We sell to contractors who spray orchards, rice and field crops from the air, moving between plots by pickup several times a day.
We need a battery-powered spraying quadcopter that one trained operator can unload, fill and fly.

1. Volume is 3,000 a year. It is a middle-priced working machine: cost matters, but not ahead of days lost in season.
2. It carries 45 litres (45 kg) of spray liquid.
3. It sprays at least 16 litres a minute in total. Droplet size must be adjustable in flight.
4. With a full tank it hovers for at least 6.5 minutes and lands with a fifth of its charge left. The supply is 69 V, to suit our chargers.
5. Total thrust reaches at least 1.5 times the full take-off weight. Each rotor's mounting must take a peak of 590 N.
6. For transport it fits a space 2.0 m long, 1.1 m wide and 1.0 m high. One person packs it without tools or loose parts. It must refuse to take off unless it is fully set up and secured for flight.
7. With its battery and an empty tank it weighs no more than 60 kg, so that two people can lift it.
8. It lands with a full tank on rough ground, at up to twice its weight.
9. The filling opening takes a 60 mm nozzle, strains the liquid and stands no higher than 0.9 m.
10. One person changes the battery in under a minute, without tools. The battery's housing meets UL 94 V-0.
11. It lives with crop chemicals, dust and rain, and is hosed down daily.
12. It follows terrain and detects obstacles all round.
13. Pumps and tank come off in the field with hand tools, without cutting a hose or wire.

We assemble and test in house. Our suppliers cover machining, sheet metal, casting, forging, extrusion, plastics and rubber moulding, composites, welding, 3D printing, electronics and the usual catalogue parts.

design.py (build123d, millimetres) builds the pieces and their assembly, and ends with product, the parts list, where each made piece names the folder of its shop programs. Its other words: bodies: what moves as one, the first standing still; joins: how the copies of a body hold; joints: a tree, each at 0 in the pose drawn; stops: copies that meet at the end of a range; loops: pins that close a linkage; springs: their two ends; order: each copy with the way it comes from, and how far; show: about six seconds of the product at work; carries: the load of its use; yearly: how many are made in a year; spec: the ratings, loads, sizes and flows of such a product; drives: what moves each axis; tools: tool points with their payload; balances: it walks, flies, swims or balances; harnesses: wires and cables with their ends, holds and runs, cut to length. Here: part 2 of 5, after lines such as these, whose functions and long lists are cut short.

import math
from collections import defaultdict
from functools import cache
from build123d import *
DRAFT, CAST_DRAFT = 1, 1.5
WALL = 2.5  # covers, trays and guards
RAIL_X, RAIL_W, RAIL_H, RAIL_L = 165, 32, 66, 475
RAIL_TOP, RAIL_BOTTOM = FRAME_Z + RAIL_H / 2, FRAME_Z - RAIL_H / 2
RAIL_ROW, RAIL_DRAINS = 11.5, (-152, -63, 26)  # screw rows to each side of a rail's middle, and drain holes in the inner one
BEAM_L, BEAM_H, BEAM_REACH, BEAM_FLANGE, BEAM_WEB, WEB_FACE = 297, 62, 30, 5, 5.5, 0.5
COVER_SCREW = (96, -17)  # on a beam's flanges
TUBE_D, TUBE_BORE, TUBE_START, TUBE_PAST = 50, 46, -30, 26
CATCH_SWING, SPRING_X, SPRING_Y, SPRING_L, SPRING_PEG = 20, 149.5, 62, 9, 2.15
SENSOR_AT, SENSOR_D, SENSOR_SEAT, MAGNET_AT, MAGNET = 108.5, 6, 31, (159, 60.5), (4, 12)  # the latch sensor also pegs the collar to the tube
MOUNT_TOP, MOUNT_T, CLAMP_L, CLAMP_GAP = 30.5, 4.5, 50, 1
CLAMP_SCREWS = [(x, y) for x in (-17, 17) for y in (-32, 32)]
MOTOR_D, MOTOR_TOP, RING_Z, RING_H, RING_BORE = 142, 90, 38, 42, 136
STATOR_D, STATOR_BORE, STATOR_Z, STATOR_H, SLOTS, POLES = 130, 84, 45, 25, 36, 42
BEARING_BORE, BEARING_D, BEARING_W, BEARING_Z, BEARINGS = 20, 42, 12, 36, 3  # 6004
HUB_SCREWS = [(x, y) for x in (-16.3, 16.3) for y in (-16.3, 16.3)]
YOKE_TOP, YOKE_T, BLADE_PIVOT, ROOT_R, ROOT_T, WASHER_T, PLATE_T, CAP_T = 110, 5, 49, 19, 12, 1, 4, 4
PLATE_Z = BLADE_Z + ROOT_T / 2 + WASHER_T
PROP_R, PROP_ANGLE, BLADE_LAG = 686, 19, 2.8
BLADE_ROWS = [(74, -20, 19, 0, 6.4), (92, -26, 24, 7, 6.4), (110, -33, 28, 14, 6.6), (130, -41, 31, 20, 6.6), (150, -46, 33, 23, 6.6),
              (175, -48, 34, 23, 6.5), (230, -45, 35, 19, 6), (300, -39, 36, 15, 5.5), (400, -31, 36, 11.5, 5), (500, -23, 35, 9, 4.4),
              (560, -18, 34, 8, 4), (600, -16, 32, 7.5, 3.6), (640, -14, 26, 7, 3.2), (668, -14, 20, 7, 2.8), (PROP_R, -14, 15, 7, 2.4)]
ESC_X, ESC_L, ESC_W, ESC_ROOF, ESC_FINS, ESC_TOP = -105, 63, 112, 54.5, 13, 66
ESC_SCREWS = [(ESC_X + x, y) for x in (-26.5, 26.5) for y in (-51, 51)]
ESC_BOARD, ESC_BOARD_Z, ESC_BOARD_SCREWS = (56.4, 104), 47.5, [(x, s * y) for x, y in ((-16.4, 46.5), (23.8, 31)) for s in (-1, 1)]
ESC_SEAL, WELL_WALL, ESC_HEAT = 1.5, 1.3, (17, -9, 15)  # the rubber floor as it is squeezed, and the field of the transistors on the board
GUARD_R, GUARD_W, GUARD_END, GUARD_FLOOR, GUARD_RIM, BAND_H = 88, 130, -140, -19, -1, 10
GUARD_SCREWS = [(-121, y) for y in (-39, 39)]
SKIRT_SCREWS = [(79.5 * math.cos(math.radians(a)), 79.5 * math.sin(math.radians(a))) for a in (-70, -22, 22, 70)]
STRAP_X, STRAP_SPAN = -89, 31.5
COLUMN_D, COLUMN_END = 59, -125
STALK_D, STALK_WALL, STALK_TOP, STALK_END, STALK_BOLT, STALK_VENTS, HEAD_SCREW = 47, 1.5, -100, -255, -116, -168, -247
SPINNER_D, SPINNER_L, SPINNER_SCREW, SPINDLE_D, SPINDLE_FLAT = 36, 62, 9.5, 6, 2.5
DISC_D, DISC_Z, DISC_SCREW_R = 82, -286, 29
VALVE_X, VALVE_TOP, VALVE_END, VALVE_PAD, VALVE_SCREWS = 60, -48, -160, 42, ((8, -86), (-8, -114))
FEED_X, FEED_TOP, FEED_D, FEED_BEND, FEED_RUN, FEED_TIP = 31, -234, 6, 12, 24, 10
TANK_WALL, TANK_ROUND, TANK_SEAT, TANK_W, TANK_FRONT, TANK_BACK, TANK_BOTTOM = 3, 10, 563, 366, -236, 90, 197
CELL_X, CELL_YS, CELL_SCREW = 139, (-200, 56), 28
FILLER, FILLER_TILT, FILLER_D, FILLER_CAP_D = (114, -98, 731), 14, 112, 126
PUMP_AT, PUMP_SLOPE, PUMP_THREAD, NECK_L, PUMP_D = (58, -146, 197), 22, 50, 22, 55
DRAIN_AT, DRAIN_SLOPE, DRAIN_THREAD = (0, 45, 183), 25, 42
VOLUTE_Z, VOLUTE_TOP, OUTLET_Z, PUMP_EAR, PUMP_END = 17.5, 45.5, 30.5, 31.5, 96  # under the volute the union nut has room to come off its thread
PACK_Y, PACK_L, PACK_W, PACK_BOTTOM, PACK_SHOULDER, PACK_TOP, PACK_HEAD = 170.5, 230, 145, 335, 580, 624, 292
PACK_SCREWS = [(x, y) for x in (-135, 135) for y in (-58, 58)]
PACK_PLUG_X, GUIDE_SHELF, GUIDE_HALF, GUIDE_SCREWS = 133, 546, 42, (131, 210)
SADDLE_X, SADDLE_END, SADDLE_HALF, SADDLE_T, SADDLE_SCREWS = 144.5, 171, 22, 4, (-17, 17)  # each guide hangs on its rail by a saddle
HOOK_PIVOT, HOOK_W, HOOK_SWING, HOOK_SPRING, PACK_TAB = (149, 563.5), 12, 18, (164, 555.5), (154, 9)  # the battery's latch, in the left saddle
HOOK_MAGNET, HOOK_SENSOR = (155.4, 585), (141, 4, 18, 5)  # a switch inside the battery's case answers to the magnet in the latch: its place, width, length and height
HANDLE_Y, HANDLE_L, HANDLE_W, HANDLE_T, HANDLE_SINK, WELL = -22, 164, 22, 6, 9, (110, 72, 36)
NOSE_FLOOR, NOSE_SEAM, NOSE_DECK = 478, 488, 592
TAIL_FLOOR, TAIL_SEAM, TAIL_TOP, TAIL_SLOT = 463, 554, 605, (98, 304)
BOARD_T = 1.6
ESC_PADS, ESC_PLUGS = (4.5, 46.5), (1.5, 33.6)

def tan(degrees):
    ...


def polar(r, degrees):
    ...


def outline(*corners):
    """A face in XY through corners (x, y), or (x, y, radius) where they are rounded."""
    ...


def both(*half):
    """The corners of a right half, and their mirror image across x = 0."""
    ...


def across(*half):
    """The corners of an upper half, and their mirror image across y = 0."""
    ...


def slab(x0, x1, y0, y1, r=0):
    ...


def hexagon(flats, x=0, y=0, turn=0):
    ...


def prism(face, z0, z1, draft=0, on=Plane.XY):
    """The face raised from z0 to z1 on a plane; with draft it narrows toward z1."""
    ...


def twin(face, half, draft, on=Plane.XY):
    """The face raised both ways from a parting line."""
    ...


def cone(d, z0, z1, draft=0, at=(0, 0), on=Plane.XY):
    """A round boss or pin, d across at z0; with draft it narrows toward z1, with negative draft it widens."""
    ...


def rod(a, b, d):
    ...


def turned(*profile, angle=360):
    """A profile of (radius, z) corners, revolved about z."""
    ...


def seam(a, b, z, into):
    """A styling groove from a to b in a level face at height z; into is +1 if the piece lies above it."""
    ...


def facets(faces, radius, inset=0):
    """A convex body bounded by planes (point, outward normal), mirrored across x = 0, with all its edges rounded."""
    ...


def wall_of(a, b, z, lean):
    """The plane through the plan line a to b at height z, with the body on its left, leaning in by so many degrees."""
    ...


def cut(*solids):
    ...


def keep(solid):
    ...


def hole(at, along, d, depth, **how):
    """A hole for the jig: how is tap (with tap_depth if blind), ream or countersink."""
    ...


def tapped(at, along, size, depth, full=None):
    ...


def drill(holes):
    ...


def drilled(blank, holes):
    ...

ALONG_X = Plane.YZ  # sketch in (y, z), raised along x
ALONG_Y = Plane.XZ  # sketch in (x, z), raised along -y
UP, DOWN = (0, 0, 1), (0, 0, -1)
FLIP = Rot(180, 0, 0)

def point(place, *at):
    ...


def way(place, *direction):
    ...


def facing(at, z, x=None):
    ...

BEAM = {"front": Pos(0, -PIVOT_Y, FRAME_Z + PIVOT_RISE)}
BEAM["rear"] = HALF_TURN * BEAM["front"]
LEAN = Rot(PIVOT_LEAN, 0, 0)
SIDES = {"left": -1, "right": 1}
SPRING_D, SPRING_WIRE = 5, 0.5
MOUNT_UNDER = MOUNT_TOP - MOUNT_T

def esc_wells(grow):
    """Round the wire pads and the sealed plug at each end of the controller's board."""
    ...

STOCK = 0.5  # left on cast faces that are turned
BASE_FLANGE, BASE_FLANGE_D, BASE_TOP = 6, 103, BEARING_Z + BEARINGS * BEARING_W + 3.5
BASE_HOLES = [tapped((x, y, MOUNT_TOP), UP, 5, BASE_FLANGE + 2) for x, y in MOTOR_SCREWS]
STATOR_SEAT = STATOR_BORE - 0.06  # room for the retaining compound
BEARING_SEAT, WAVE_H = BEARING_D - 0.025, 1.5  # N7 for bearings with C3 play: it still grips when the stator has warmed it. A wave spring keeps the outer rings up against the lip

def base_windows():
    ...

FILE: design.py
@cache
def base_casting():
    z0, seat, top = MOUNT_TOP - STOCK, BEARING_D / 2 - STOCK, STATOR_Z + STATOR_H
    with BuildPart() as piece:
        add(turned((seat, z0), (BASE_FLANGE_D / 2, z0), (BASE_FLANGE_D / 2 - 0.2, MOUNT_TOP + BASE_FLANGE), (43.4, MOUNT_TOP + BASE_FLANGE), (43.2, STATOR_Z + STOCK),
                   (STATOR_BORE / 2 + 0.75, STATOR_Z + STOCK), (STATOR_BORE / 2 + 0.3, top), (25.4, top), (25.2, BASE_TOP), (18, BASE_TOP),
                   (18.1, BASE_TOP - 3.5 - STOCK), (seat - 0.6, BASE_TOP - 3.5 - STOCK)))
        cut(*base_windows())
    return piece.part


def make_motor_base():
    with BuildPart() as piece:
        add(base_casting())
        cut(cone(BASE_FLANGE_D + 2, MOUNT_TOP - 1, MOUNT_TOP), cone(BEARING_SEAT, MOUNT_TOP, BASE_TOP - 3.5), cone(BEARING_SEAT + 1, MOUNT_TOP, MOUNT_TOP + 0.5, 45))
        cut(turned((STATOR_SEAT / 2, STATOR_Z), (50, STATOR_Z), (50, 80), (STATOR_SEAT / 2 - 0.5, 80), (STATOR_SEAT / 2 - 0.5, STATOR_Z + STATOR_H), (STATOR_SEAT / 2, STATOR_Z + STATOR_H - 0.5)))
        drill(BASE_HOLES)
    return piece.part


RING_TOP, BELL_NOSE, BELL_SPIGOT, BELL_ROOF = RING_Z + RING_H, BEARING_Z + BEARINGS * BEARING_W, RING_BORE - 0.06, MOTOR_TOP - 3
SHAFT_PRESS, SHAFT_HEAD = 0.025, (28, 3)  # the bell is warmed for it, and clamped between the head and the bearings
BELL_HOLES = [tapped((x, y, MOTOR_TOP), DOWN, 6, 14) for x, y in HUB_SCREWS]


def bell_slots():
    return [Rot(0, 0, 22.5 + 45 * k) * prism(slab(60, 75, -11, 11), RING_TOP - 4, RING_TOP + 2, 3) for k in range(8)]


@cache
def bell_casting():
    """Its ribs are the vanes of a fan, which draws air up through the windings and out at the slots in its rim."""
    rim, low, bore = MOTOR_D / 2, RING_TOP - 3, BEARING_BORE / 2 - STOCK
    with BuildPart() as piece:
        add(turned((bore - 0.4, MOTOR_TOP), (rim - 0.3, MOTOR_TOP, 1.5), (rim, RING_TOP - STOCK), (RING_BORE / 2 + STOCK, RING_TOP - STOCK), (RING_BORE / 2 + STOCK - 0.1, low),
                   (65.8, low), (65.4, BELL_ROOF, 1), (15.5, BELL_ROOF, 1), (15.2, 78), (13.3, 76), (13.1, BELL_NOSE - STOCK), (bore, BELL_NOSE - STOCK)))
        add([cone(12.5, BELL_ROOF, 78, 2, at) for at in HUB_SCREWS])
        add([Rot(0, 0, 45 * k) * prism(slab(14, 66.5, -1.4, 1.4), BELL_ROOF, 80, 2) for k in range(8)])
        cut(*bell_slots(), *(cone(4.6, MOTOR_TOP, 80.5, 2, at) for at in HUB_SCREWS))
    return piece.part


def make_bell():
    with BuildPart() as piece:
        add(bell_casting())
        cut(cone(BEARING_BORE, 60, 95), cone(30, 60, BELL_NOSE))
        cut(turned((BELL_SPIGOT / 2, 70), (75, 70), (75, RING_TOP), (BELL_SPIGOT / 2, RING_TOP)))
        drill(BELL_HOLES)
    return piece.part


SHAFT_END = BEARING_Z + 0.2
SHAFT_HOLES = [tapped((0, 0, SHAFT_END), UP, 8, 22, 16)]


def shaft_profile(stock=0):
    r, seat, head = BEARING_BORE / 2 + stock, (BEARING_BORE + SHAFT_PRESS) / 2 + stock, SHAFT_HEAD[0] / 2
    return [(r - 0.5, SHAFT_END), (r, SHAFT_END + 0.5), (r, BELL_NOSE), (seat, BELL_NOSE + 1), (seat, MOTOR_TOP), (head, MOTOR_TOP),
            (head, MOTOR_TOP + SHAFT_HEAD[1] - 0.5), (head - 0.5, MOTOR_TOP + SHAFT_HEAD[1])]


def make_shaft():
    with BuildPart() as piece:
        add(turned((0, SHAFT_END), *shaft_profile(), (0, MOTOR_TOP + SHAFT_HEAD[1])))
        drill(SHAFT_HOLES)
    return piece.part


HUB_EDGE = across(*both((BLADE_PIVOT + 19, 17.4, 17), (34, 19.5, 20), (16, 26, 20)))
SLEEVE_D, SLEEVE_BORE, SLEEVE_SUNK, PIVOT_HOLE = 16, 10.2, 1.5, 10.5  # the bolt clamps a ground sleeve, on which the blade's bush turns
PIVOTS = [(s * BLADE_PIVOT, 0) for s in (1, -1)]


@cache
def yoke_casting():
    with BuildPart() as piece:
        add(prism(outline(*HUB_EDGE), YOKE_TOP, YOKE_TOP - YOKE_T, CAST_DRAFT))
        add(prism(slab(-23.5, 23.5, -23.5, 23.5, 7), YOKE_TOP - YOKE_T, MOTOR_TOP, CAST_DRAFT))
        for s in (-1, 1):
            add(prism(outline((s * 22, 106), (s * 38, 106), (s * 22, 93)), -2, 2, 0, ALONG_Y) & prism(slab(-50, 50, -2, 2), 106, 90, 2))  # gusset
        cut(cone(33, YOKE_TOP, MOTOR_TOP + 4, 2), cone(SHAFT_HEAD[0] + 0.1, MOTOR_TOP, MOTOR_TOP + 4, -CAST_DRAFT))
        cut(*(cone(6.2, MOTOR_TOP, YOKE_TOP, -DRAFT, at) for at in HUB_SCREWS))
    return piece.part


def make_yoke():
    with BuildPart() as piece:
        add(yoke_casting())
        cut(*(cone(d, YOKE_TOP, YOKE_TOP - depth, 0, at) for at in PIVOTS for d, depth in ((PIVOT_HOLE, YOKE_T), (SLEEVE_D, SLEEVE_SUNK))))
    return piece.part


CAP_SPIGOT, CAP_D = 20, 38


def make_top_plate():
    with BuildPart() as piece:
        extrude(outline(*HUB_EDGE), PLATE_T)
        cut(*(cone(CAP_SPIGOT + 0.2, 0, PLATE_T, 0, (x, 0)) for x in (-BLADE_PIVOT, BLADE_PIVOT)))
    return piece.part


def cap_profile():
    """From the bore's lower end outward and up; its origin lies on the top plate."""
    low = 0.3 - PLATE_T
    return [(5.1, low), (CAP_SPIGOT / 2 - 0.4, low), (CAP_SPIGOT / 2, low + 0.4), (CAP_SPIGOT / 2, 0), (CAP_D / 2, 0), (CAP_D / 2, CAP_T - 1), (CAP_D / 2 - 1, CAP_T),
            (11.2, CAP_T), (5.1, CAP_T - 6.1)]


def make_blade_cap():
    with BuildPart() as piece:
        add(turned(*cap_profile()))
    return piece.part


SLEEVE_L, SLEEVE_FIT = PLATE_Z + PLATE_T + cap_profile()[0][1] - YOKE_TOP + SLEEVE_SUNK, 0.03


def make_blade_sleeve():
    """Its length leaves the washers a light pinch on the root."""
    with BuildPart() as piece:
        add(tube(SLEEVE_D - SLEEVE_FIT, SLEEVE_BORE, 0, SLEEVE_L))
        chamfer(piece.edges().filter_by(GeomType.CIRCLE).sort_by(SortBy.RADIUS)[-2:].sort_by(Axis.Z)[-1], 0.3)
    return piece.part


def blade_rows():
    """The rows at even steps: a loft through uneven sections would ripple."""
    def at(r):
        a, b = next((p for p in zip(BLADE_ROWS, BLADE_ROWS[1:]) if r <= p[1][0]), BLADE_ROWS[-2:])
        return [u + (v - u) * (r - a[0]) / (b[0] - a[0]) for u, v in zip(a, b)]
    steps = 26
    return [at(BLADE_ROWS[0][0] + (PROP_R - BLADE_ROWS[0][0]) * k / steps) for k in range(steps + 1)]


def aerofoil(row, shares):
    """Points of the camber line and half thicknesses, at shares of the chord from the trailing edge."""
    r, trailing, leading, pitch, thick = row
    chord, blunt = leading - trailing, max(0, (110 - r) / 60)
    for u in shares:
        y = trailing + u * chord
        half = 0.5 + (thick / 2 - 0.5) * ((1 - blunt) * 2.45 * u ** 1.1 * abs(1 - u) ** 0.6 * 1.12 + blunt * (4 * u * abs(1 - u)) ** 0.5) if 0 < u < 1 else 0.5
        yield Vector(r - BLADE_PIVOT, y, (y - 8) * tan(pitch) + (1 - blunt) * 0.14 * chord * u * (1 - u) * min(1, pitch / 7)), half


CHORD_SHARES = (0, 0.1, 0.25, 0.45, 0.65, 0.8, 0.9, 0.97, 1)
CHORD_STEPS = [*CHORD_SHARES[:-1], 1.01]


def blade_section(row):
    line = list(aerofoil(row, CHORD_SHARES))
    upper, lower = ([p + Vector(0, 0, s * h) for p, h in line] for s in (1, -1))
    curves = [Edge.make_spline(side, parameters=CHORD_STEPS) for side in (upper, lower)]
    return Wire([curves[0], Edge.make_line(upper[-1], lower[-1]), curves[1], Edge.make_line(lower[0], upper[0])])


BLADE_BUSH_D = SLEEVE_D + 2
BLADE_HOLES = [hole((0, 0, ROOT_T / 2), DOWN, BLADE_BUSH_D - 0.2, ROOT_T + 2, ream=BLADE_BUSH_D - 0.08)]


def blade_root():
    return twin(outline((-ROOT_R, -ROOT_R, 17), (-ROOT_R, ROOT_R, 17), (27, 20.2, 15), (41.5, 0, 11), (27, -20.6, 15)), ROOT_T / 2, 2)


def blade_cores():
    """The bore's lead, pockets under the washers, and ribs on the underside."""
    sector, far = outline(*((*polar(r, a), 1) for r, a in ((12.4, -16), (17.4, -17.5), (17.4, 17.5), (12.4, 16)))), ROOT_T / 2 + 1
    return [*(cone(BLADE_BUSH_D - 2, 0, z * far, -2) for z in (-1, 1)), *(Rot(0, 0, 45 * k) * prism(sector, z * far, z * 1.5, 2) for k in range(8) for z in (-1, 1)),
            *(prism(slab(start, 38.6 - abs(y) * 0.74, y - 2.2, y + 2.2, 2), -far, 2.2, 3) for y, start in ((-16.2, 13), (-9.8, 17.4), (-3.3, 19.5), (3.3, 19.5), (9.8, 17.4), (15.8, 13)))]


@cache
def blade_moulding():
    """Its origin is the pivot; it turns anticlockwise, with its leading edge toward +y."""
    with BuildPart() as piece:
        add(Solid.make_loft([blade_section(row) for row in blade_rows()]))
        add(blade_root())
        cut(*blade_cores())
    return piece.part


@cache
def make_ccw_blade():
    return drilled(blade_moulding(), BLADE_HOLES)


def make_cw_blade():
    return mirror(make_ccw_blade(), Plane.XZ)


ESC_PAD, ESC_FOOT_D, SQUEEZE = 1, 6, 0.3
ESC_CEILING, ESC_RIM = ESC_ROOF - 2.5, MOUNT_TOP + ESC_SEAL
HATCH_X, HATCH_Z, HATCH_SCREW, HATCH_T = ESC_X - ESC_L / 2 - 4.5, 44, 22, 2  # the cover on the inboard wall
HATCH_PLACE = Pos(HATCH_X - 0.4, 0, ESC_RIM) * Rot(0, CAST_DRAFT, 0) * facing((0, 0, HATCH_Z - ESC_RIM), (-1, 0, 0), (0, -1, 0))
VENT_PLACE = HATCH_PLACE * Pos(0, 5.5, -4.9)  # behind it the sealed case breathes through a membrane
ESC_HOLES = [*(tapped((x, y, MOUNT_TOP), UP, 3, 11, 8) for x, y in ESC_SCREWS),
             *(tapped(point(HATCH_PLACE, x, 0, 0), way(HATCH_PLACE, *DOWN), 3, 5.6, 4.8) for x in (-HATCH_SCREW, HATCH_SCREW)),
             hole(point(VENT_PLACE, 0, 0, 0.5), way(VENT_PLACE, *DOWN), 2.5, 3.5),
             *(tapped((ESC_X + x, y, ESC_BOARD_Z), UP, 3, 7.5, 5.5) for x, y in ESC_BOARD_SCREWS)]


def esc_room():
    x, y = ESC_L / 2 - 2.4, ESC_W / 2 - 2.4
    corner = [(x, 46, 1), (22, 46, 3), (22, y, 1)]
    half = corner + [(-a, b, r) for a, b, r in corner[::-1]]
    return Pos(ESC_X, 0) * prism(outline(*across(*half)), ESC_RIM, ESC_CEILING, CAST_DRAFT)


def esc_plan():
    return slab(ESC_X - ESC_L / 2, ESC_X + ESC_L / 2, -ESC_W / 2, ESC_W / 2, 4)


@cache
def esc_casting():
    pitch, (half, near, far) = 7, ESC_HEAT
    with BuildPart() as piece:
        add(prism(esc_plan(), ESC_RIM, ESC_ROOF, CAST_DRAFT))
        fins = [prism(slab(ESC_X - 32, ESC_X + 32, y - 1.5, y + 1.5), ESC_ROOF, ESC_TOP, 2.5) for y in ((k - ESC_FINS // 2) * pitch for k in range(ESC_FINS))]
        crown = prism(slab(ESC_X - 30.3, ESC_X + 30.3, -60, 60), ESC_ROOF, ESC_TOP, 28)
        add([fin & crown for fin in fins])
        add(prism(slab(ESC_X - 13, ESC_X + 13, -43.4, -19.6, 1), ESC_ROOF, ESC_TOP, 2.5))  # label pad
        add([prism(slab(ESC_X - 21, ESC_X + 21, s * 45, s * 52, 3), ESC_ROOF, ESC_ROOF + 3.5, 5) for s in (-1, 1)])  # end panels
        add([prism(slab(HATCH_X - 0.4, HATCH_X + 6, y - 5, y + 5, 1), ESC_RIM, HATCH_Z + 5, CAST_DRAFT) for y in (-HATCH_SCREW, HATCH_SCREW)])
        cut(esc_room(), prism(slab(ESC_X - 10.4, ESC_X + 10.4, -40.8, -22.2, 1), ESC_CEILING, ESC_TOP - 3, 2.5))
        add(prism(slab(ESC_X - half - 1, ESC_X + half + 1, -far - 1, 1 - near, 3), ESC_CEILING, ESC_BOARD_Z + ESC_PAD, 3))  # takes the transistors' heat
        add([cone(7, ESC_CEILING, ESC_BOARD_Z, 3, (ESC_X + x, y)) for x, y in ESC_BOARD_SCREWS])
        add([cone(ESC_FOOT_D, ESC_RIM, MOUNT_TOP, 3, at) for at in ESC_SCREWS])  # they set the squeeze of the seal
    return piece.part


def make_controller_seal():
    """Floor and gasket of the case in one. Two wells press on the board round its plugs and wire pads, and are filled with silicone once the wires are soldered."""
    top = ESC_BOARD_Z - BOARD_T + SQUEEZE
    with BuildPart() as piece:
        add(prism(esc_plan(), MOUNT_TOP, ESC_RIM + SQUEEZE, DRAFT))
        add([prism(well, MOUNT_TOP, top, 0.6) for well in esc_wells(WELL_WALL + 0.3)])
        cut(*(prism(well, top, MOUNT_TOP, -0.6) for well in esc_wells(0)), *(cone(ESC_FOOT_D + 0.2, MOUNT_TOP, ESC_RIM + 1, -DRAFT, at) for at in ESC_SCREWS))
    return piece.part


def hatch_body(inset):
    return prism(slab(inset - 31, 31 - inset, inset - 13, 10 - inset, 4 - inset), -4.3, HATCH_T - inset, 2)


def hatch_mouth():
    return prism(slab(-28.2, 28.2, -15, 0), -4.3, 0, 2)


def make_controller_cover():
    """It keeps the jet of a hose off the vent, and is open below."""
    with BuildPart() as piece:
        add(hatch_body(0))
        cut(hatch_body(HATCH_T), hatch_mouth())
        cut(prism(slab(-15, 15, -7, 5, 2), HATCH_T, HATCH_T - 0.5, 10), *(cone(3.3, 0, HATCH_T, 0, (x, 0)) for x in (-HATCH_SCREW, HATCH_SCREW)))
    return piece.part


def make_controller_case():
    return drilled(esc_casting(), ESC_HOLES)


def board(edge, screws):
    with BuildPart() as piece:
        extrude(outline(*edge), BOARD_T)
        cut(*(cone(3.2, 0, BOARD_T, 0, at) for at in screws))
    return piece.part


def board_edge(size, notch=None):
    x, y = size[0] / 2, size[1] / 2
    corner = [(x, notch[1]), notch, (notch[0], y)] if notch else [(x, y - 2), (x - 2, y)]
    return across(*both(*corner))


ESC_EDGE = board_edge(ESC_BOARD, (21, 44.8))


def make_controller_board():
    pitch, (x, y) = 12, ESC_PADS
    with BuildPart() as piece:
        add(board(ESC_EDGE, ESC_BOARD_SCREWS))
        cut(*(cone(3.8, 0, BOARD_T, 0, (x + k * pitch, end * y)) for end, row in ((1, (-1, 0, 1)), (-1, (-0.5, 0.5))) for k in row))  # for the motor and supply wires
    return piece.part


def bowl_body(inset, rim=GUARD_RIM):
    r, z, w = GUARD_R - inset, GUARD_FLOOR + inset, GUARD_W / 2 - 1.15 * inset
    dish = turned((0, z), (67 - 0.3 * inset, z, 4), (78.5 - 0.5 * inset, -8 + inset), (r - 0.3, -7 + inset, 1.5), (r, rim), (0, rim))
    tail = prism(outline(*both((w + 0.1, rim), (w, -3), (w - 12 + 0.6 * inset, z, 3))), GUARD_END + inset - 1, -30, 0, ALONG_X)
    return dish.fuse(tail & prism(slab(GUARD_END + inset, 0, -80, 80), rim, z - 1, 3))


BOWL_SLOT = across((GUARD_END - 5, 17.5), (-33, 17.5, 3), (-33, 33.5, 3), (31, 33.5, 3), (39, 20.5, 6), (77, 19.5, 15))


def bowl_slots():
    """For bracket and valve, tube, and strap."""
    return [prism(outline(*BOWL_SLOT), GUARD_FLOOR - 1, 0, -DRAFT), cone(TUBE_D + 0.6, GUARD_END - 1, -30, on=ALONG_X), prism(slab(STRAP_X - 15, STRAP_X + 15, -24.5, 24.5), GUARD_FLOOR - 1, 0, -DRAFT)]


@cache
def make_guard_bowl():
    with BuildPart() as piece:
        add(bowl_body(0))
        cut(bowl_body(WALL, GUARD_RIM + 0.01))
        add([cone(8.5, GUARD_RIM + BAND_H, -20, -0.6, at) & bowl_body(1, 20) for at in SKIRT_SCREWS])
        add([cone(12.5, MOUNT_UNDER, GUARD_FLOOR + 1, -DRAFT, at) for at in GUARD_SCREWS])
        cut(*(cone(2.3, GUARD_RIM + BAND_H, -2, 0.6, at) for at in SKIRT_SCREWS))
        cut(*(cone(8.2, MOUNT_UNDER - 3, GUARD_FLOOR, -DRAFT, at) for at in GUARD_SCREWS), *(cone(4.4, MOUNT_UNDER, MOUNT_UNDER - 3, 0, at) for at in GUARD_SCREWS))
        cut(*bowl_slots())
    return piece.part


SKIRT_FOOT, SKIRT_TOP, SKIRT_DECK = GUARD_RIM + BAND_H, 37, 30
BAND_SWEEP, BAND_MIDDLE = 131, GUARD_RIM + BAND_H / 2


def skirt_body(inset):
    r, w = GUARD_R - inset, GUARD_W / 2 - inset
    dome = turned((0, GUARD_RIM), (r, GUARD_RIM), (r - 0.3, SKIRT_FOOT + 3 - 0.3 * inset), (80 - 1.1 * inset, 25 - 0.2 * inset), (76 - inset, SKIRT_TOP - inset), (0, SKIRT_TOP - inset))
    tail = prism(outline(*both((w, GUARD_RIM), (w - 0.2, 6), (w - 5, SKIRT_DECK - inset, 1.5))), GUARD_END + inset - 1, -30, 0, ALONG_X)
    return dome.fuse(tail & prism(slab(GUARD_END + inset, 0, -80, 80), GUARD_RIM, SKIRT_TOP, DRAFT))


def skirt_notch():
    """Where the band lies between skirt and bowl."""
    x, y = polar(130, BAND_SWEEP + 0.3)
    return prism(outline((x, y), (140, y), (140, -y), (x, -y), (0, 0)), GUARD_RIM - 1, SKIRT_FOOT, 0.6)


def skirt_openings():
    """For the controller and for the tube."""
    return [prism(slab(GUARD_END - 5, -40, -ESC_W / 2 - 0.8, ESC_W / 2 + 0.8), MOUNT_UNDER - 0.5, 40, -DRAFT),
            prism(slab(GUARD_END - 5, GUARD_END + 8, -HATCH_SCREW - 6.2, HATCH_SCREW + 6.2), GUARD_RIM - 1, 40, DRAFT)]


@cache
def make_guard_skirt():
    with BuildPart() as piece:
        add(skirt_body(0))
        cut(skirt_body(WALL))
        add([cone(10.6, SKIRT_FOOT, 40, -0.6, at) & skirt_body(1) for at in SKIRT_SCREWS])
        cut(skirt_notch())
        cut(*(cone(6.2, SKIRT_FOOT + 3, 40, -DRAFT, at) for at in SKIRT_SCREWS), *(cone(3.2, SKIRT_FOOT, SKIRT_FOOT + 3, 0, at) for at in SKIRT_SCREWS))
        cut(cone(MOTOR_D + 4, 20, 40, DRAFT), *skirt_openings())
    return piece.part


def make_bumper_band():
    with BuildPart() as piece:
        add(Rot(0, 0, -BAND_SWEEP) * turned((84.9, GUARD_RIM), (GUARD_R - 0.1, GUARD_RIM), (GUARD_R + 0.4, BAND_MIDDLE - 1.5), (GUARD_R + 0.4, BAND_MIDDLE), (GUARD_R - 0.1, SKIRT_FOOT), (84.9, SKIRT_FOOT), (84.8, BAND_MIDDLE), angle=2 * BAND_SWEEP))
    return piece.part


# ---------------------------------------------------------------- atomizer

CLAMP_EAR, SPUR_TOP, WINDOW = 9, -30, (16, -86, -52)
BRACKET_HOLES = [hole((0, COLUMN_D / 2, STALK_BOLT), (0, -1, 0), 4.5, COLUMN_D + 1), *(tapped((VALVE_PAD + 1, y, z), (-1, 0, 0), 4, 9) for y, z in VALVE_SCREWS)]


def bracket_room():
    """Cored from below: the stalk's seat, the hollow above it, and the cable way in the spur."""
    hollow = cone(STALK_D - 2, STALK_TOP, -5, 0.6) + prism(outline(*across((11, 14.7), (25.6, 12.3))), SPUR_TOP - 5, -5, 0.6) - cone(TUBE_D + 7, -40, 40, on=ALONG_X)
    return hollow.fuse(cone(STALK_D + 0.1, STALK_TOP, COLUMN_END - 1, -0.6), prism(outline(*across((10, 16), (VALVE_PAD - 5, 11.5, 3))), COLUMN_END - 1, SPUR_TOP - 4, 0.6))


def bracket_cable_way():
    return prism(slab(27.2, VALVE_PAD - 5.6, -9.4, 9.4, 3), SPUR_TOP + 12, SPUR_TOP - 4, 2)


def bracket_step():
    """Over the spur, where hose and wires leave the tube."""
    return prism(slab(28.7, 60, -24, 24), SPUR_TOP, 0, -2)


@cache
def bracket_casting():
    with BuildPart() as piece:
        add(cone(COLUMN_D - 1.5, -CLAMP_GAP, COLUMN_END, 0.8))
        add(cone(TUBE_D + 7, -CLAMP_L / 2 - 1, CLAMP_L / 2 + 1, on=ALONG_X) & prism(slab(-CLAMP_L / 2, CLAMP_L / 2, -40, 40), -CLAMP_GAP, -40, CAST_DRAFT))
        add([prism(slab(x - 6, x + 6, y - 7 * math.copysign(1, y), y + 6 * math.copysign(1, y), 3), -CLAMP_GAP, -CLAMP_GAP - CLAMP_EAR, CAST_DRAFT) for x, y in CLAMP_SCREWS])
        add(prism(outline(*across((12, 21.3), (VALVE_PAD + 1 + (-CLAMP_GAP - SPUR_TOP) * tan(0.6), 15.3, 3))), -CLAMP_GAP, COLUMN_END, 0.6))  # spur for the valve
        cut(cone(TUBE_D, -40, 60, on=ALONG_X), bracket_step(), bracket_room(), bracket_cable_way())
        cut(*(cone(5.4, -CLAMP_GAP, -20, -CAST_DRAFT, at) for at in CLAMP_SCREWS))
        cut(*(cone(9.4, -CLAMP_GAP - CLAMP_EAR, -30, -DRAFT, at) for at in CLAMP_SCREWS))
    return piece.part


def make_atomizer_bracket():
    width, low, high = WINDOW
    with BuildPart() as piece:
        add(bracket_casting())
        cut(prism(slab(-width / 2, width / 2, low - width / 2, high + width / 2, width / 2), -35, -15, 0, ALONG_X))
        drill(BRACKET_HOLES)
    return piece.part


STALK_HOLES = [*(hole((0, s * STALK_D / 2, z), (0, -s, 0), d, 4) for s in (-1, 1) for z, d in ((STALK_BOLT, 4.5), (HEAD_SCREW, 3.2))),
               *(hole((*polar(STALK_D / 2, a), STALK_VENTS), polar(-1, a), 3.2, 4) for a in range(0, 360, 90))]


def make_stalk():
    with BuildPart() as piece:
        add(cone(STALK_D, STALK_END, STALK_TOP))
        cut(cone(STALK_D - 2 * STALK_WALL, STALK_END, STALK_TOP))
        drill(STALK_HOLES)
    return piece.part


HEAD_FLOOR, HEAD_END = 3, -270
HEAD_HOLES = [tapped((0, s * STALK_D / 2, HEAD_SCREW), (0, -s, 0), 3, 7) for s in (-1, 1)]


@cache
def head_casting():
    under, spigot = STALK_END - HEAD_FLOOR, STALK_D / 2 - STALK_WALL - 0.25
    with BuildPart() as piece:
        add(turned((4.5, STALK_END), (SPINNER_D / 2 + 0.15, STALK_END), (SPINNER_D / 2 + 0.35, STALK_END + 15), (spigot - 0.2, STALK_END + 15), (spigot, STALK_END), (STALK_D / 2, STALK_END),
                   (STALK_D / 2, under), (16, under, 1), (15.6, HEAD_END), (13.4, HEAD_END), (13.1, under), (4.6, under)))
        add(prism(slab(20, FEED_X + 6, -6, 6, 5), STALK_END, under, 2))
        add(cone(11.4, STALK_END, STALK_END + 9, DRAFT, (FEED_X, 0)))
        cut(cone(FEED_D + 0.08, under, STALK_END + 9, -0.6, (FEED_X, 0)))
        cut(*(cone(3.3, under, STALK_END, 0, (x, 0)) for x in (-SPINNER_SCREW, SPINNER_SCREW)))
    return piece.part


def make_atomizer_head():
    return drilled(head_casting(), HEAD_HOLES)


FEED_WALL = 0.5


def feed_corners():
    knee = Vector(FEED_X, 0, FEED_TOP - FEED_RUN - FEED_BEND * tan(22.5))
    return [Vector(FEED_X, 0, FEED_TOP), knee, knee + Vector(-1, 0, -1).normalized() * (FEED_TIP + FEED_BEND * tan(22.5))]


def make_feed_tube():
    with BuildPart() as piece:
        with BuildLine() as path:
            FilletPolyline(*feed_corners(), radius=FEED_BEND)
        with BuildSketch(Plane((FEED_X, 0, FEED_TOP))):
            Circle(FEED_D / 2)
            Circle(FEED_D / 2 - FEED_WALL, mode=Mode.SUBTRACT)
        sweep(path=path.wire())
    return piece.part


DISC_T, VANE_H, DISC_HUB_TOP = 2.2, 2.5, -274
DISC_SCREWS = [polar(DISC_SCREW_R, 10 + 90 * k) for k in range(4)]
DISC_FACE = DISC_Z + DISC_T


def spindle_section(play=0):
    return Face(Wire.make_circle(SPINDLE_D / 2 + play)).split(Plane.YZ.offset(SPINDLE_FLAT + play), Keep.BOTTOM)


def make_spray_disc():
    """Vanes on top fling the liquid out through a ring of teeth."""
    with BuildPart() as piece:
        add(cone(DISC_D, DISC_FACE, DISC_Z, 10))
        add(turned((0, DISC_FACE), (7, DISC_FACE), (5.5, DISC_FACE + 2), (5.3, DISC_HUB_TOP), (0, DISC_HUB_TOP)))
        add([Rot(0, 0, 25 + 30 * k) * prism(slab(9, 25.5, -0.7, 0.7), DISC_Z, DISC_Z - 0.8, 10) for k in range(12)])
        add([Rot(0, 0, 25 + 30 * k) * prism(slab(26.5, 35, -0.6, 0.6), DISC_FACE, DISC_FACE + VANE_H, 2) for k in range(12)])
        add([Rot(0, 0, 7.5 * k) * prism(slab(37.5, 40.5, -0.7, 0.7), DISC_FACE, DISC_FACE + VANE_H, 2) for k in range(48)])
        add([cone(6, DISC_FACE, DISC_FACE + VANE_H, 2, at) for at in DISC_SCREWS])
        cut(prism(spindle_section(0.12), DISC_HUB_TOP, DISC_FACE, 0.5), cone(3.2, DISC_Z, DISC_FACE))
        cut(*(cone(2.5, DISC_Z, DISC_FACE + VANE_H, -0.6, at) for at in DISC_SCREWS))
    return piece.part


def make_disc_cover():
    z = DISC_FACE + VANE_H
    with BuildPart() as piece:
        add(turned((25.4, z), (DISC_D / 2, z), (DISC_D / 2 - 0.3, z + 2.2), (33, z + 2.4), (27.4, z + 3, 1), (27, z + 6.5), (25.2, z + 6.5)))
        add([cone(6, z + 1, z + 6.5, 2, at) for at in DISC_SCREWS])
        cut(*(cone(1.8, z, z + 5.3, 0.6, at) for at in DISC_SCREWS))
    return piece.part


# ---------------------------------------------------------------- tank and pumps

FILLER_PLACE = Pos(FILLER) * Rot(0, FILLER_TILT, 0)
DRAIN_PLACE = facing(DRAIN_AT, (0, *polar(1, -DRAIN_SLOPE)), (1, 0, 0))
PUMP_PORT, DRAIN_PORT, FILLER_PORT, INSERT_D, VENT_D = 40, 32, 89, 14, 8
TANK_INSERTS = [(s * CELL_X, y) for s in (-1, 1) for y in CELL_YS]
BELLY, METER_FOOT, METER_SCREW = ((0, -140, 233), (0, -0.4, -1)), 72, 36  # the slope above the pumps, and where the flowmeter is screwed to it
TANK_FLUTE, FLUTE_R, TANK_GAUGE = ((0, -50, 175), (0, -165, 202)), 17, 32  # the flute between the pump bosses, and half the width of the channel up the back
BELLY_PLACE = facing(*BELLY, (1, 0, 0)) * Pos(0, METER_FOOT, 0)
METER_INSERTS = [BELLY_PLACE * Pos(x, 0, 0) * FLIP for x in (-METER_SCREW, METER_SCREW)]


def pump_place(side):
    """z runs out from the end of the neck, x toward the other pump."""
    return facing((SIDES[side] * PUMP_AT[0], *PUMP_AT[1:]), (0, *polar(1, 180 + PUMP_SLOPE)), (-SIDES[side], 0, 0))


def tank_channel(inset):
    """Up the tank's back; it runs out below the shoulder."""
    half, back, top = TANK_GAUGE + 0.4 * inset, TANK_BACK - inset, TANK_SEAT - 60 + inset / 4
    plan = outline(*both((half + 6, back + 1), (half - 6, back - 11)))
    side = outline((back - 8.5, TANK_BOTTOM), (back - 5.4, top), (back + 3, top + 15), (back + 3, TANK_BOTTOM))
    return prism(plan, TANK_BOTTOM, TANK_SEAT) & prism(side, -60, 60, 0, ALONG_X)


@cache
def tank_body(inset):
    """The skin, or with inset the room inside it."""
    w, seat = TANK_W / 2, pump_place("right") * Pos(0, 0, -NECK_L)
    lower = [wall_of((146, -158), (146, 18), TANK_SEAT, -0.6), wall_of((146, 18), (102, TANK_BACK - 1), TANK_SEAT, -0.6), wall_of((9, TANK_BACK - 1), (0, TANK_BACK - 1), TANK_SEAT, -0.6),
             wall_of((0, -232), (9, -232), TANK_SEAT, -1), wall_of((106, -232), (146, -158), TANK_SEAT, -0.6), ((0, 0, 620), UP)]
    belly = [BELLY, ((0, 0, 227), DOWN), ((142, 0, 237), (1, 0, -1)), ((0, TANK_BACK, 257), (0, 1, -1))]
    sump = [((0, 0, TANK_BOTTOM), DOWN), (tuple(seat.position), (0, *polar(1, 180 + PUMP_SLOPE))), ((98, 0, TANK_BOTTOM), (1.1, 0, -1)), ((0, 16, TANK_BOTTOM), (0, 1.1, -1)),
            ((98, -55, TANK_BOTTOM), (0.8, 0.55, -1)), ((0, 0, 300), UP), ((133, 0, 0), (1, 0, 0)), ((0, 78, 0), (0, 1, 0)), wall_of((133, 8), (93, 78), 0, 0)]
    upper = [((0, 0, TANK_SEAT), DOWN), ((w, 0, TANK_SEAT), (1, 0, tan(0.6))), ((0, TANK_BACK + 2, TANK_SEAT), (0, 1, tan(0.6))), ((0, TANK_FRONT, TANK_SEAT), (0, -1, tan(0.6))),
             ((0, TANK_BACK, 697), (0, 0.085, 1)), ((w, 0, 688), (1, 0.06, 1)), ((0, TANK_FRONT, 677), (0, -1, 0.6))]
    hump = [((0, 0, 640), DOWN), ((0, TANK_BACK, 715), (0, 0.11, 1)), ((56, 0, 723), (1, 0.06, 0.9)), ((0, TANK_BACK - 3, 0), (0, 1, 0)), ((0, -232, 0), (0, -1, 0)),
            ((0, -175, 745), (0, -0.65, 1)), ((100, 0, 0), (1, 0, 0))]
    boss = lambda r, start, length: turned((0, start - inset), (r - inset, start - inset, 6.5 - inset), (r - inset, start - length), (0, start - length))
    with BuildPart() as body:
        add(facets(lower + belly, TANK_ROUND, inset))
        add(facets(sump, TANK_ROUND - 2, inset))
        add(facets(upper, TANK_ROUND, inset))
        add(facets(hump, TANK_ROUND + 4, inset))
        add(FILLER_PLACE * turned((0, -inset), (67 - 0.75 * inset, -inset, 7 - inset), (67 - 0.75 * inset + 0.28 * (42 - inset), -42), (0, -42)) & prism(slab(0, w - 4 - inset, -200, 50), 600, 800))
        add([pump_place(side) * boss(34, 0.8 - NECK_L, 95) for side in SIDES])
        add(DRAIN_PLACE * boss(29, -NECK_L, 80))
        cut(rod(*TANK_FLUTE, 2 * (FLUTE_R + inset)))
        cut(tank_channel(inset))
    return body.part


def tank_ports():
    """Place and size of each opening that is cut after moulding."""
    return [(FILLER_PLACE, FILLER_PORT), *((pump_place(side) * Pos(0, 0, 0.8 - NECK_L), PUMP_PORT) for side in SIDES), (DRAIN_PLACE * Pos(0, 0, -NECK_L), DRAIN_PORT)]


TANK_HOLES = [*(hole(place.position, way(place, *DOWN), d, TANK_WALL + 1) for place, d in tank_ports()), *(hole((x, y, TANK_SEAT), UP, INSERT_D, TANK_WALL + 2) for x, y in TANK_INSERTS),
              *(hole(place.position, way(place, *UP), INSERT_D, TANK_WALL + 2) for place in METER_INSERTS)]


def creases(solid):
    """Edges at which two faces meet at an angle."""
    bends = lambda edge, a, b: max(a.normal_at(edge @ t).get_angle(b.normal_at(edge @ t)) for t in (0.05, 0.5, 0.95)) > 5
    beside = defaultdict(list)
    for face in solid.faces():
        for edge in face.edges():
            beside[edge].append(face)
    return [edge for edge, faces in beside.items() if len(faces) == 2 and bends(edge, *faces)]


@cache
def tank_room():
    """The melt rounds each ridge inside."""
    room = tank_body(TANK_WALL).solid()
    return room.fillet(3.2, creases(room))

def make_tank():
    with BuildPart() as piece:
        add(tank_body(0))
        cut(tank_room())
        cut(*(cone(h["d"], -1, h["depth"], on=Plane(h["at"], z_dir=h["along"])) for h in TANK_HOLES))
    return piece.part


def minor(thread, pitch):
    return round(thread - 1.083 * pitch, 2)


def nose(thread, pitch):
    """Diameter and length of a neck's plain end, which enters the cap beyond its thread."""
    return thread - 1.3 * pitch, pitch


def neck(thread, pitch, port, length, foot, stock=0):
    """A threaded neck that is spin-welded into a port of the tank; its origin is its sealing face. With stock, its moulding."""
    r, bore, (plain, lead) = thread / 2, port / 2 - 2.2, nose(thread, pitch)
    with BuildPart() as piece:
        add(turned((r - 4, 0), (plain / 2 + stock / 2, 0), (plain / 2 + 0.7 * stock, stock - lead), (r + stock / 2, stock - lead), (r + 1.2 * stock, 3 - length), (r + foot, 3 - length),
                   (r + foot, -length), (port / 2 - 0.05, -length), (port / 2 - 0.15, -length - 3), (bore, -length - 3), (bore + 0.1, 3 - length), (r - 4.3, 3.5 - length)))
    return piece.part


FILLER_NECK_L, SEAL, CAP_PITCH, FILLER_PITCH = 28, 1.6, 2, 3
NECKS = {"Pump": (PUMP_THREAD, CAP_PITCH, PUMP_PORT, NECK_L - 0.8, 2), "Drain": (DRAIN_THREAD, CAP_PITCH, DRAIN_PORT, NECK_L, 1),
         "Filler": (FILLER_D, FILLER_PITCH, FILLER_PORT, FILLER_NECK_L, 4)}
CAP_RIMS = {"Pump": -11, "Drain": -15, "Filler": -20}
RUN_OUT = 1.5  # pitches


def make_pump_neck():
    return neck(*NECKS["Pump"])


def make_drain_neck():
    return neck(*NECKS["Drain"])


def make_filler_neck():
    return neck(*NECKS["Filler"])


def cap_bore(thread, pitch, low, roof):
    """From the roof to the rim: the thread runs out before the roof."""
    return [(minor(thread, pitch) / 2, roof), (minor(thread, pitch) / 2, roof - RUN_OUT * pitch), (thread / 2, roof - RUN_OUT * pitch), (thread / 2, low)]


def ribbed_cap(thread, low, roof, ribs, rib_width, bore=0):
    """A screw cap or union nut, open toward -z."""
    r = thread / 2
    with BuildPart() as piece:
        add(turned((r + 3, low), (r + 2.7, roof + 3, 2), (bore / 2, roof + 3), (bore / 2, roof), *cap_bore(thread, CAP_PITCH, low, roof)))
        add([Rot(0, 0, 360 * k / ribs) * prism(slab(r + 1.5, r + 4.8, -rib_width / 2, rib_width / 2, 1), low, roof + 1, DRAFT) for k in range(ribs)])
    return piece.part


INLET_FLANGE, INLET_D = 3, 34


def make_union_nut():
    return ribbed_cap(PUMP_THREAD, CAP_RIMS["Pump"], SEAL + INLET_FLANGE, 12, 5, INLET_D + 0.6)


def make_drain_cap():
    return ribbed_cap(DRAIN_THREAD, CAP_RIMS["Drain"], SEAL, 10, 5)


def make_filler_cap():
    r, low, top = FILLER_D / 2, CAP_RIMS["Filler"], SEAL + 3
    with BuildPart() as piece:
        add(turned((r + 3.2, low), (r + 2.8, top, 2.5), (9, top), (8, top + 1.5), (VENT_D / 2, top + 1.5), (VENT_D / 2, SEAL + 1.5), (7, SEAL + 1.5), (8, SEAL),  # seat of the vent valve
                   *cap_bore(FILLER_D, FILLER_PITCH, low, SEAL)))
        for k in range(8):  # grips, each a pair of ribs that run up the side and onto the top
            for y in (-9, 9):
                add(Rot(0, 0, 45 * k) * (prism(slab(r - 14, FILLER_CAP_D / 2 + 1.5, y - 1.3, y + 1.3, 0.4), low, top + 3, 0.6) - cone(2 * r + 3, low - 1, top - 1)))
    return piece.part


def make_pump_inlet():
    z = SEAL + INLET_FLANGE
    with BuildPart() as piece:
        add(turned((14, SEAL), (PUMP_THREAD / 2 - 1.4, SEAL), (PUMP_THREAD / 2 - 1.3, z), (INLET_D / 2, z), (INLET_D / 2 - 0.2, VOLUTE_Z), (15.95, VOLUTE_Z), (15.9, VOLUTE_Z + 3), (13.8, VOLUTE_Z + 3)))
    return piece.part


PUMP_EARS = [polar(PUMP_EAR, 90 * k) for k in range(4)]
OUTLET_D, OUTLET_REACH, CHAMBER_D = 13, 42, 48


def outlet_bore():
    return cone(8.4, OUTLET_REACH, CHAMBER_D / 2 - 2, 0.6, (0, OUTLET_Z), ALONG_X)


def make_volute():
    with BuildPart() as piece:
        add(cone(PUMP_D, VOLUTE_TOP, VOLUTE_Z, DRAFT))
        add([Rot(0, 0, 90 * k) * prism(slab(24.5, PUMP_EAR + 4, -4, 4, 3.5), VOLUTE_TOP, VOLUTE_TOP - (7 if k == 0 else 11), DRAFT) for k in range(1, 4)])
        add(cone(OUTLET_D + 0.25, 20, OUTLET_REACH, 0.6, (0, OUTLET_Z), ALONG_X))
        cut(cone(CHAMBER_D, VOLUTE_TOP, VOLUTE_Z + 3, DRAFT), cone(32, VOLUTE_Z, VOLUTE_Z + 3), outlet_bore())
        cut(*(cone(2.8, VOLUTE_TOP, VOLUTE_TOP - 9.5, 0.6, at) for at in PUMP_EARS[1:]))
    return piece.part


IMPELLER_Z, IMPELLER_NOSE, SPINDLE_TIP = [VOLUTE_Z + z for z in (5, 21, 23.5)], VOLUTE_Z + 12, VOLUTE_Z + 14.5


def make_impeller():
    tip, face, back = IMPELLER_Z
    vane = outline((6.5, 0.9), (14, 0.2, 12), (20.3, -5.4), (19.3, -6.9), (13.3, -1.8, 10), (6.5, -1.1))
    with BuildPart() as piece:
        add(cone(44, face, back, 3))
        add(cone(11, face, IMPELLER_NOSE, 3))
        add([Rot(0, 0, 60 * k) * prism(vane, face, tip, 0.6) for k in range(6)])
        cut(prism(spindle_section(0.12), back, SPINDLE_TIP, 0.5), cone(3.2, IMPELLER_NOSE, SPINDLE_TIP))
    return piece.part


# ---------------------------------------------------------------- battery

PACK_FLANGE, PACK_FOOT, PACK_POST = 3, 2.5, PACK_SHOULDER + 22
PLUG_FACE = PACK_SHOULDER - PACK_FLANGE


def tub_body(inset):
    return prism(slab(-PACK_L / 2 - 2.3 + inset, PACK_L / 2 + 2.3 - inset, -PACK_W / 2 - 2.3 + inset, PACK_W / 2 + 2.3 - inset, 9 - inset), PACK_SHOULDER, PACK_BOTTOM + inset, 0.55)


def head_outline(inset=0):
    return slab(-PACK_HEAD / 2 + inset, PACK_HEAD / 2 - inset, -PACK_W / 2 - 2.5 + inset, PACK_W / 2 + 2.5 - inset, 16 - inset)


PLUG_SCREWS = [(PACK_PLUG_X, y) for y in (-39, 39)]


def make_battery_tub():
    cells = [(18 * (i + j % 2 / 2), 15.6 * j) for i in range(-6, 6) for j in range(-4, 5)]
    feet = [(x * (PACK_L / 2 - 12), y * (PACK_W / 2 - 12)) for x in (-1, 1) for y in (-1, 1)]
    with BuildPart() as piece:
        add(tub_body(0))
        add(prism(head_outline(), PACK_SHOULDER, PACK_SHOULDER - PACK_FLANGE, DRAFT))
        add([prism(slab(x - 11, x + 11, y - 11, y + 11, 7.5), PACK_BOTTOM, PACK_BOTTOM - PACK_FOOT, 5) for x, y in feet])
        cut(*(cone(6, PACK_BOTTOM - PACK_FOOT, PACK_BOTTOM, 5, at) for at in feet))
        cut(*(prism(hexagon(16, x, y, 30), PACK_BOTTOM, PACK_BOTTOM + 0.7, 15) for x, y in cells if abs(x) < 100 and abs(y) < 64 and not (abs(x) > 82 and abs(y) > 40)))
        for x in (-1, 1):  # ribs that straddle the guides and lead the plug onto its socket
            add([prism(slab(x * (PACK_L / 2 - 0.5), x * (PACK_L / 2 + 7.5), y * GUIDE_HALF, y * (GUIDE_HALF + 2.9)), PACK_SHOULDER - PACK_FLANGE, RAIL_BOTTOM + 8, 0.55) for y in (-1, 1)])
        reach, half = PACK_TAB  # the latch hooks over this tab
        add(prism(slab(-reach, 2 - PACK_HEAD / 2, -half, half, 1.5), PACK_SHOULDER, PLUG_FACE, DRAFT))
        gusset = prism(outline((2 - reach, PLUG_FACE + 1), (2 - reach, PLUG_FACE), (-PACK_L / 2, GUIDE_SHELF + 6), (-PACK_L / 2, PLUG_FACE + 1)), -half, half, 0, ALONG_Y)
        add([gusset & prism(slab(-reach, 0, y - 1.3, y + 1.3), PLUG_FACE + 1, GUIDE_SHELF, 0.55) for y in (-6, 6)])
        cut(tub_body(3))
        add(cone(13, PACK_BOTTOM + 1, PACK_BOTTOM - PACK_FOOT, 25))  # where the sprue is cut off
        cut(cone(10, PACK_BOTTOM + 3, PACK_BOTTOM + 0.5, 25))
        cut(prism(slab(PACK_PLUG_X - 8, PACK_PLUG_X + 8, -28, 28, 2), PACK_SHOULDER, PACK_SHOULDER - PACK_FLANGE))
        add([cone(11.4, PACK_POST, PACK_SHOULDER, -DRAFT, at) for at in PACK_SCREWS])  # hollow posts for the lid's screws
        cut(*(cone(d, PACK_POST - down, PACK_SHOULDER - PACK_FLANGE, -0.6, at) for at in PACK_SCREWS for d, down in ((7.2, 3), (3.9, 0))))
        cut(*(cone(3.3, PACK_SHOULDER, PACK_SHOULDER - PACK_FLANGE, 0, at) for at in PLUG_SCREWS))
    return piece.part


BUTTON_AT, HANDLE_SEAT, LID_SEAM = (-22, 48), PACK_TOP - HANDLE_SINK, 102
HANDLE_SCREWS = [(s * x, HANDLE_Y) for s in (-1, 1) for x in (63, 75)]


def lid_grips(grow):
    """A well for the fingers, and across it the handle's seat."""
    hollows = (WELL, (HANDLE_L + 4, HANDLE_W + 2, HANDLE_SINK))
    return [prism(slab(-l / 2 - grow, l / 2 + grow, HANDLE_Y - w / 2 - grow, HANDLE_Y + w / 2 + grow, 3 + grow), PACK_TOP, PACK_TOP - depth - grow, 3) for l, w, depth in hollows]


def lid_body(inset):
    with BuildPart() as body:
        add(prism(head_outline(inset), PACK_SHOULDER, PACK_TOP - inset, DRAFT))
        fillet(body.edges().group_by(Axis.Z)[-1], 9 - inset)
    return body.part


def make_battery_lid():
    with BuildPart() as piece:
        add(lid_body(0))
        cut(lid_body(WALL) - lid_grips(WALL))
        cut(*lid_grips(0))
        add([cone(7.4, PACK_POST, PACK_TOP, -0.5, at) & lid_body(1) for at in PACK_SCREWS])
        cut(*(cone(2.9, PACK_POST, PACK_TOP - 3.6, 0.5, at) for at in PACK_SCREWS))
        add([cone(7.6, HANDLE_SEAT, HANDLE_SEAT - 14, 0.5, at) for at in HANDLE_SCREWS])
        cut(*(cone(2.9, HANDLE_SEAT, HANDLE_SEAT - 11.5, 0.5, at) for at in HANDLE_SCREWS))
        cut(prism(slab(-77, 77, 36, 60, 3), PACK_TOP, PACK_TOP - 0.6, 10), cone(12.2, PACK_TOP, PACK_TOP - WALL, 0, BUTTON_AT))
        for s in (-1, 1):  # dimples and seams that mark off its ends
            cut(seam((s * LID_SEAM, -54), (s * LID_SEAM, 54), PACK_TOP, -1), *(cone(11, PACK_TOP, PACK_TOP - 0.8, 30, (s * LID_SEAM, y)) for y in (-59, 59)))
    return piece.part


HANDLE_HOLES = [hole((x, 0, HANDLE_T / 2), DOWN, 3.8, HANDLE_T + 1) for x, _ in HANDLE_SCREWS]


def make_battery_handle():
    with BuildPart() as piece:
        with BuildSketch(ALONG_X):
            RectangleRounded(HANDLE_W, HANDLE_T, 2.5)
        extrude(amount=HANDLE_L / 2, both=True)
        drill(HANDLE_HOLES)
    return piece.part


GUIDE_X, GUIDE_Y, GUIDE_EAR = PACK_L / 2 + 3, sum(GUIDE_SCREWS) / 2, 4
SOCKET_SCREWS = [(PACK_PLUG_X, y) for y in (-26, 26)]
SADDLE_TOP, HOOK_PIN_HALF, GUIDE_LEAD = RAIL_TOP + SADDLE_T, 11, 5
GUIDE_HOLES = [*(hole((RAIL_X - RAIL_ROW, y - GUIDE_Y, RAIL_BOTTOM + 1), DOWN, 4.5, GUIDE_EAR + 2) for y in GUIDE_SCREWS), *(hole((x, y, GUIDE_SHELF + 1), DOWN, 2.3, 13) for x, y in SOCKET_SCREWS),
               *(hole((RAIL_X - RAIL_ROW, y, SADDLE_TOP + 1), DOWN, 4.5, SADDLE_T + 2) for y in SADDLE_SCREWS), hole((HOOK_SPRING[0], 0, SADDLE_TOP), DOWN, SPRING_D + 0.5, SADDLE_TOP - HOOK_SPRING[1]),
               hole((HOOK_PIVOT[0], HOOK_PIN_HALF + 1, HOOK_PIVOT[1]), (0, -1, 0), 3.8, 2 * HOOK_PIN_HALF + 3, ream=3.93)]


def saddle_way():
    """The steel that reaches over the shelf to form the saddle's inner face."""
    return prism(slab(-SADDLE_HALF - 0.1, SADDLE_HALF + 0.1, GUIDE_SHELF - 0.4, 600), SADDLE_X, GUIDE_X - 1, -0.6, ALONG_X)


@cache
def guide_moulding():
    """The right one; x as in the product, y from its middle. The mould opens along x."""
    low, out = PACK_BOTTOM - 4, RAIL_X - RAIL_W / 2 - 0.5
    face = both((30, low, 3), (30, 400), (GUIDE_HALF, 470), (GUIDE_HALF, GUIDE_SHELF - 3 * GUIDE_LEAD), (GUIDE_HALF - GUIDE_LEAD, GUIDE_SHELF, 3))
    hollow = both((27, low + 3, 2), (27, 400), (GUIDE_HALF - 3, 470), (GUIDE_HALF - 3, GUIDE_SHELF - 3 * GUIDE_LEAD), (GUIDE_HALF - GUIDE_LEAD - 2, GUIDE_SHELF - 4, 2))
    with BuildPart() as piece:
        add(prism(outline(*face), GUIDE_X, out + 1, 0.6, ALONG_X))
        cut(prism(outline(*hollow), out + 2, GUIDE_X + 3, 0.6, ALONG_X))
        for rib in [*(slab(y - 1.4, y + 1.4, low + 2, GUIDE_SHELF - 2) for y in (-12, 12)), *(slab(-w, w, z - 1.4, z + 1.4) for w, z in ((28, 390), (40, 476))),
                    *(slab(y - 3, y + 3, GUIDE_SHELF - 10, GUIDE_SHELF - 2) for _, y in SOCKET_SCREWS)]:
            add(prism(rib, GUIDE_X + 2, out + 0.5, 0.6, ALONG_X))
        keep(prism(outline((GUIDE_X - 1, low - 1), (GUIDE_X + 9, low - 1), (out, 465), (out, 560), (GUIDE_X - 1, 560)), -60, 60, 0, ALONG_Y))
        add([prism(slab(y - GUIDE_Y - 5, y - GUIDE_Y + 5, RAIL_BOTTOM - GUIDE_EAR - 0.4, RAIL_BOTTOM + 0.35), GUIDE_X, RAIL_X - 6, 0.6, ALONG_X) for y in GUIDE_SCREWS])
        add(prism(slab(-28, 28, low + 0.2, PACK_BOTTOM + 0.1, 1), GUIDE_X + 0.2, 100, 0.6, ALONG_X))  # the battery stands on this foot
        add([prism(slab(-22, 22, z, z + 22), GUIDE_X, GUIDE_X - proud, 60, ALONG_X) for z, proud in ((PACK_BOTTOM + 8, 2.4), (GUIDE_SHELF - 32, 0.7))])  # sloping pads centre the drafted tub
        cut(saddle_way())
        add(prism(slab(-SADDLE_HALF, SADDLE_HALF, GUIDE_SHELF - 3, RAIL_TOP + 1), SADDLE_X, out, 0.6, ALONG_X))
        add(prism(slab(-SADDLE_HALF, SADDLE_HALF, RAIL_TOP - 0.06, SADDLE_TOP + 0.08), SADDLE_X, SADDLE_END, 0.6, ALONG_X))
        add([prism(slab(s * (HOOK_W / 2 + 0.3), s * HOOK_PIN_HALF, SADDLE_TOP - 1, HOOK_PIVOT[1] + 6, 1), SADDLE_X, SADDLE_END - 2, 0.6, ALONG_X) for s in (-1, 1)])  # clevis of the latch
    return piece.part


def make_battery_guide():
    return drilled(guide_moulding(), GUIDE_HOLES)


HOOK_LEG, HOOK_TOP = HOOK_SPRING[1] + SPRING_L - 1.5, TAIL_TOP + 2
HOOK_HOLES = [hole((HOOK_PIVOT[0], HOOK_W / 2, HOOK_PIVOT[1]), (0, -1, 0), 4.1, HOOK_W + 1), hole((HOOK_SPRING[0], 0, HOOK_LEG), UP, SPRING_D + 0.5, 1.5),
              hole((HOOK_MAGNET[0], HOOK_W / 2, HOOK_MAGNET[1]), (0, -1, 0), MAGNET[0] + 0.1, HOOK_W + 1)]


def hook_section():
    """In the guide's frame. The tab bears outside the pivot, so a pull on the battery draws the hook shut; heel and toe are its stops."""
    (x, z), back, under = HOOK_PIVOT, PACK_TAB[0] + 1, PACK_SHOULDER + 0.8
    return outline((x - 4.3, SADDLE_TOP + 0.12), (x - 2.8, SADDLE_TOP + 0.12), (x - 1.5, z - 4.5), (x + 5, z - 4.5, 2), (x + 8, HOOK_LEG, 1), (x + 19.2, HOOK_LEG), (x + 19.2, HOOK_LEG + 4.8, 1),
                   (back + 4.5, HOOK_LEG + 5.5, 3), (back + 4.5, under + 6, 10), (back + 3, under + 14, 10), (back + 3, HOOK_TOP, 1), (back, HOOK_TOP, 1), (back, under + 13, 5),
                   (x + 1, under + 2.5, 1), (x + 1, under, 0.4), (back, under, 0.6), (back, z + 7, 3), (x - 4.3, z + 4.3, 3))


def make_battery_latch():
    with BuildPart() as piece:
        extrude(ALONG_Y * hook_section(), HOOK_W / 2, both=True)
        drill(HOOK_HOLES)
    return piece.part


# ---------------------------------------------------------------- nose and tail

def flange_screw(end, top, side):
    """Where a cover screw enters a flange of that beam, with z out of the flange."""
    outward = 1 if top == (end == "front") else -1
    return BEAM[end] * LEAN * Pos(SIDES[side] * COVER_SCREW[0], COVER_SCREW[1], outward * BEAM_H / 2) * (Rot() if outward > 0 else FLIP)


def tower(end, top, z, inset):
    """A hollow post from a cover's skin at height z to a flange: its outside, or with inset its hollow."""
    seats = [flange_screw(end, top, side) for side in SIDES]
    posts = [cone(15.4 - 2 * inset * 0.9, seat.position.Z + (-3 if top else 3), z, -1.5, seat.position) for seat in seats]
    return [post.split(Plane(seat * Pos(0, 0, inset * 1.2)), Keep.TOP) for post, seat in zip(posts, seats)]


def tower_holes(end, top):
    """Moulded along the pull, and wide enough for the slanted screw."""
    return [cone(5, seat.Z - 5, seat.Z + 5, 0, seat) for seat in (flange_screw(end, top, side).position for side in SIDES)]


NOSE_PLAN = [(0.1, -476), (62, -470), (117, -444), (175, -364), (181, -246)]
BEAM_CLEAR = (-292, 584)  # the nose keeps ahead of this y and above this z round the beam


def tray_body(inset):
    plan = both((61 - 0.2 * inset, -471.5 + inset, 40), (116 - 0.6 * inset, -444 + 0.8 * inset, 40), (174.5 - inset, -364, 30), (179 - inset, -318, 20), (179 - inset, -262, 14), (152, -246 - inset, 8))
    return prism(outline(*plan), NOSE_SEAM, NOSE_FLOOR + inset, 20)


LIDAR_SCREWS = [(x, -448) for x in (-42, 42)]
CAMERA_SCREWS = [(x, -436) for x in (-21, 21)]
ALTIMETER_SCREWS = [(0, y) for y in (-400, -302)]
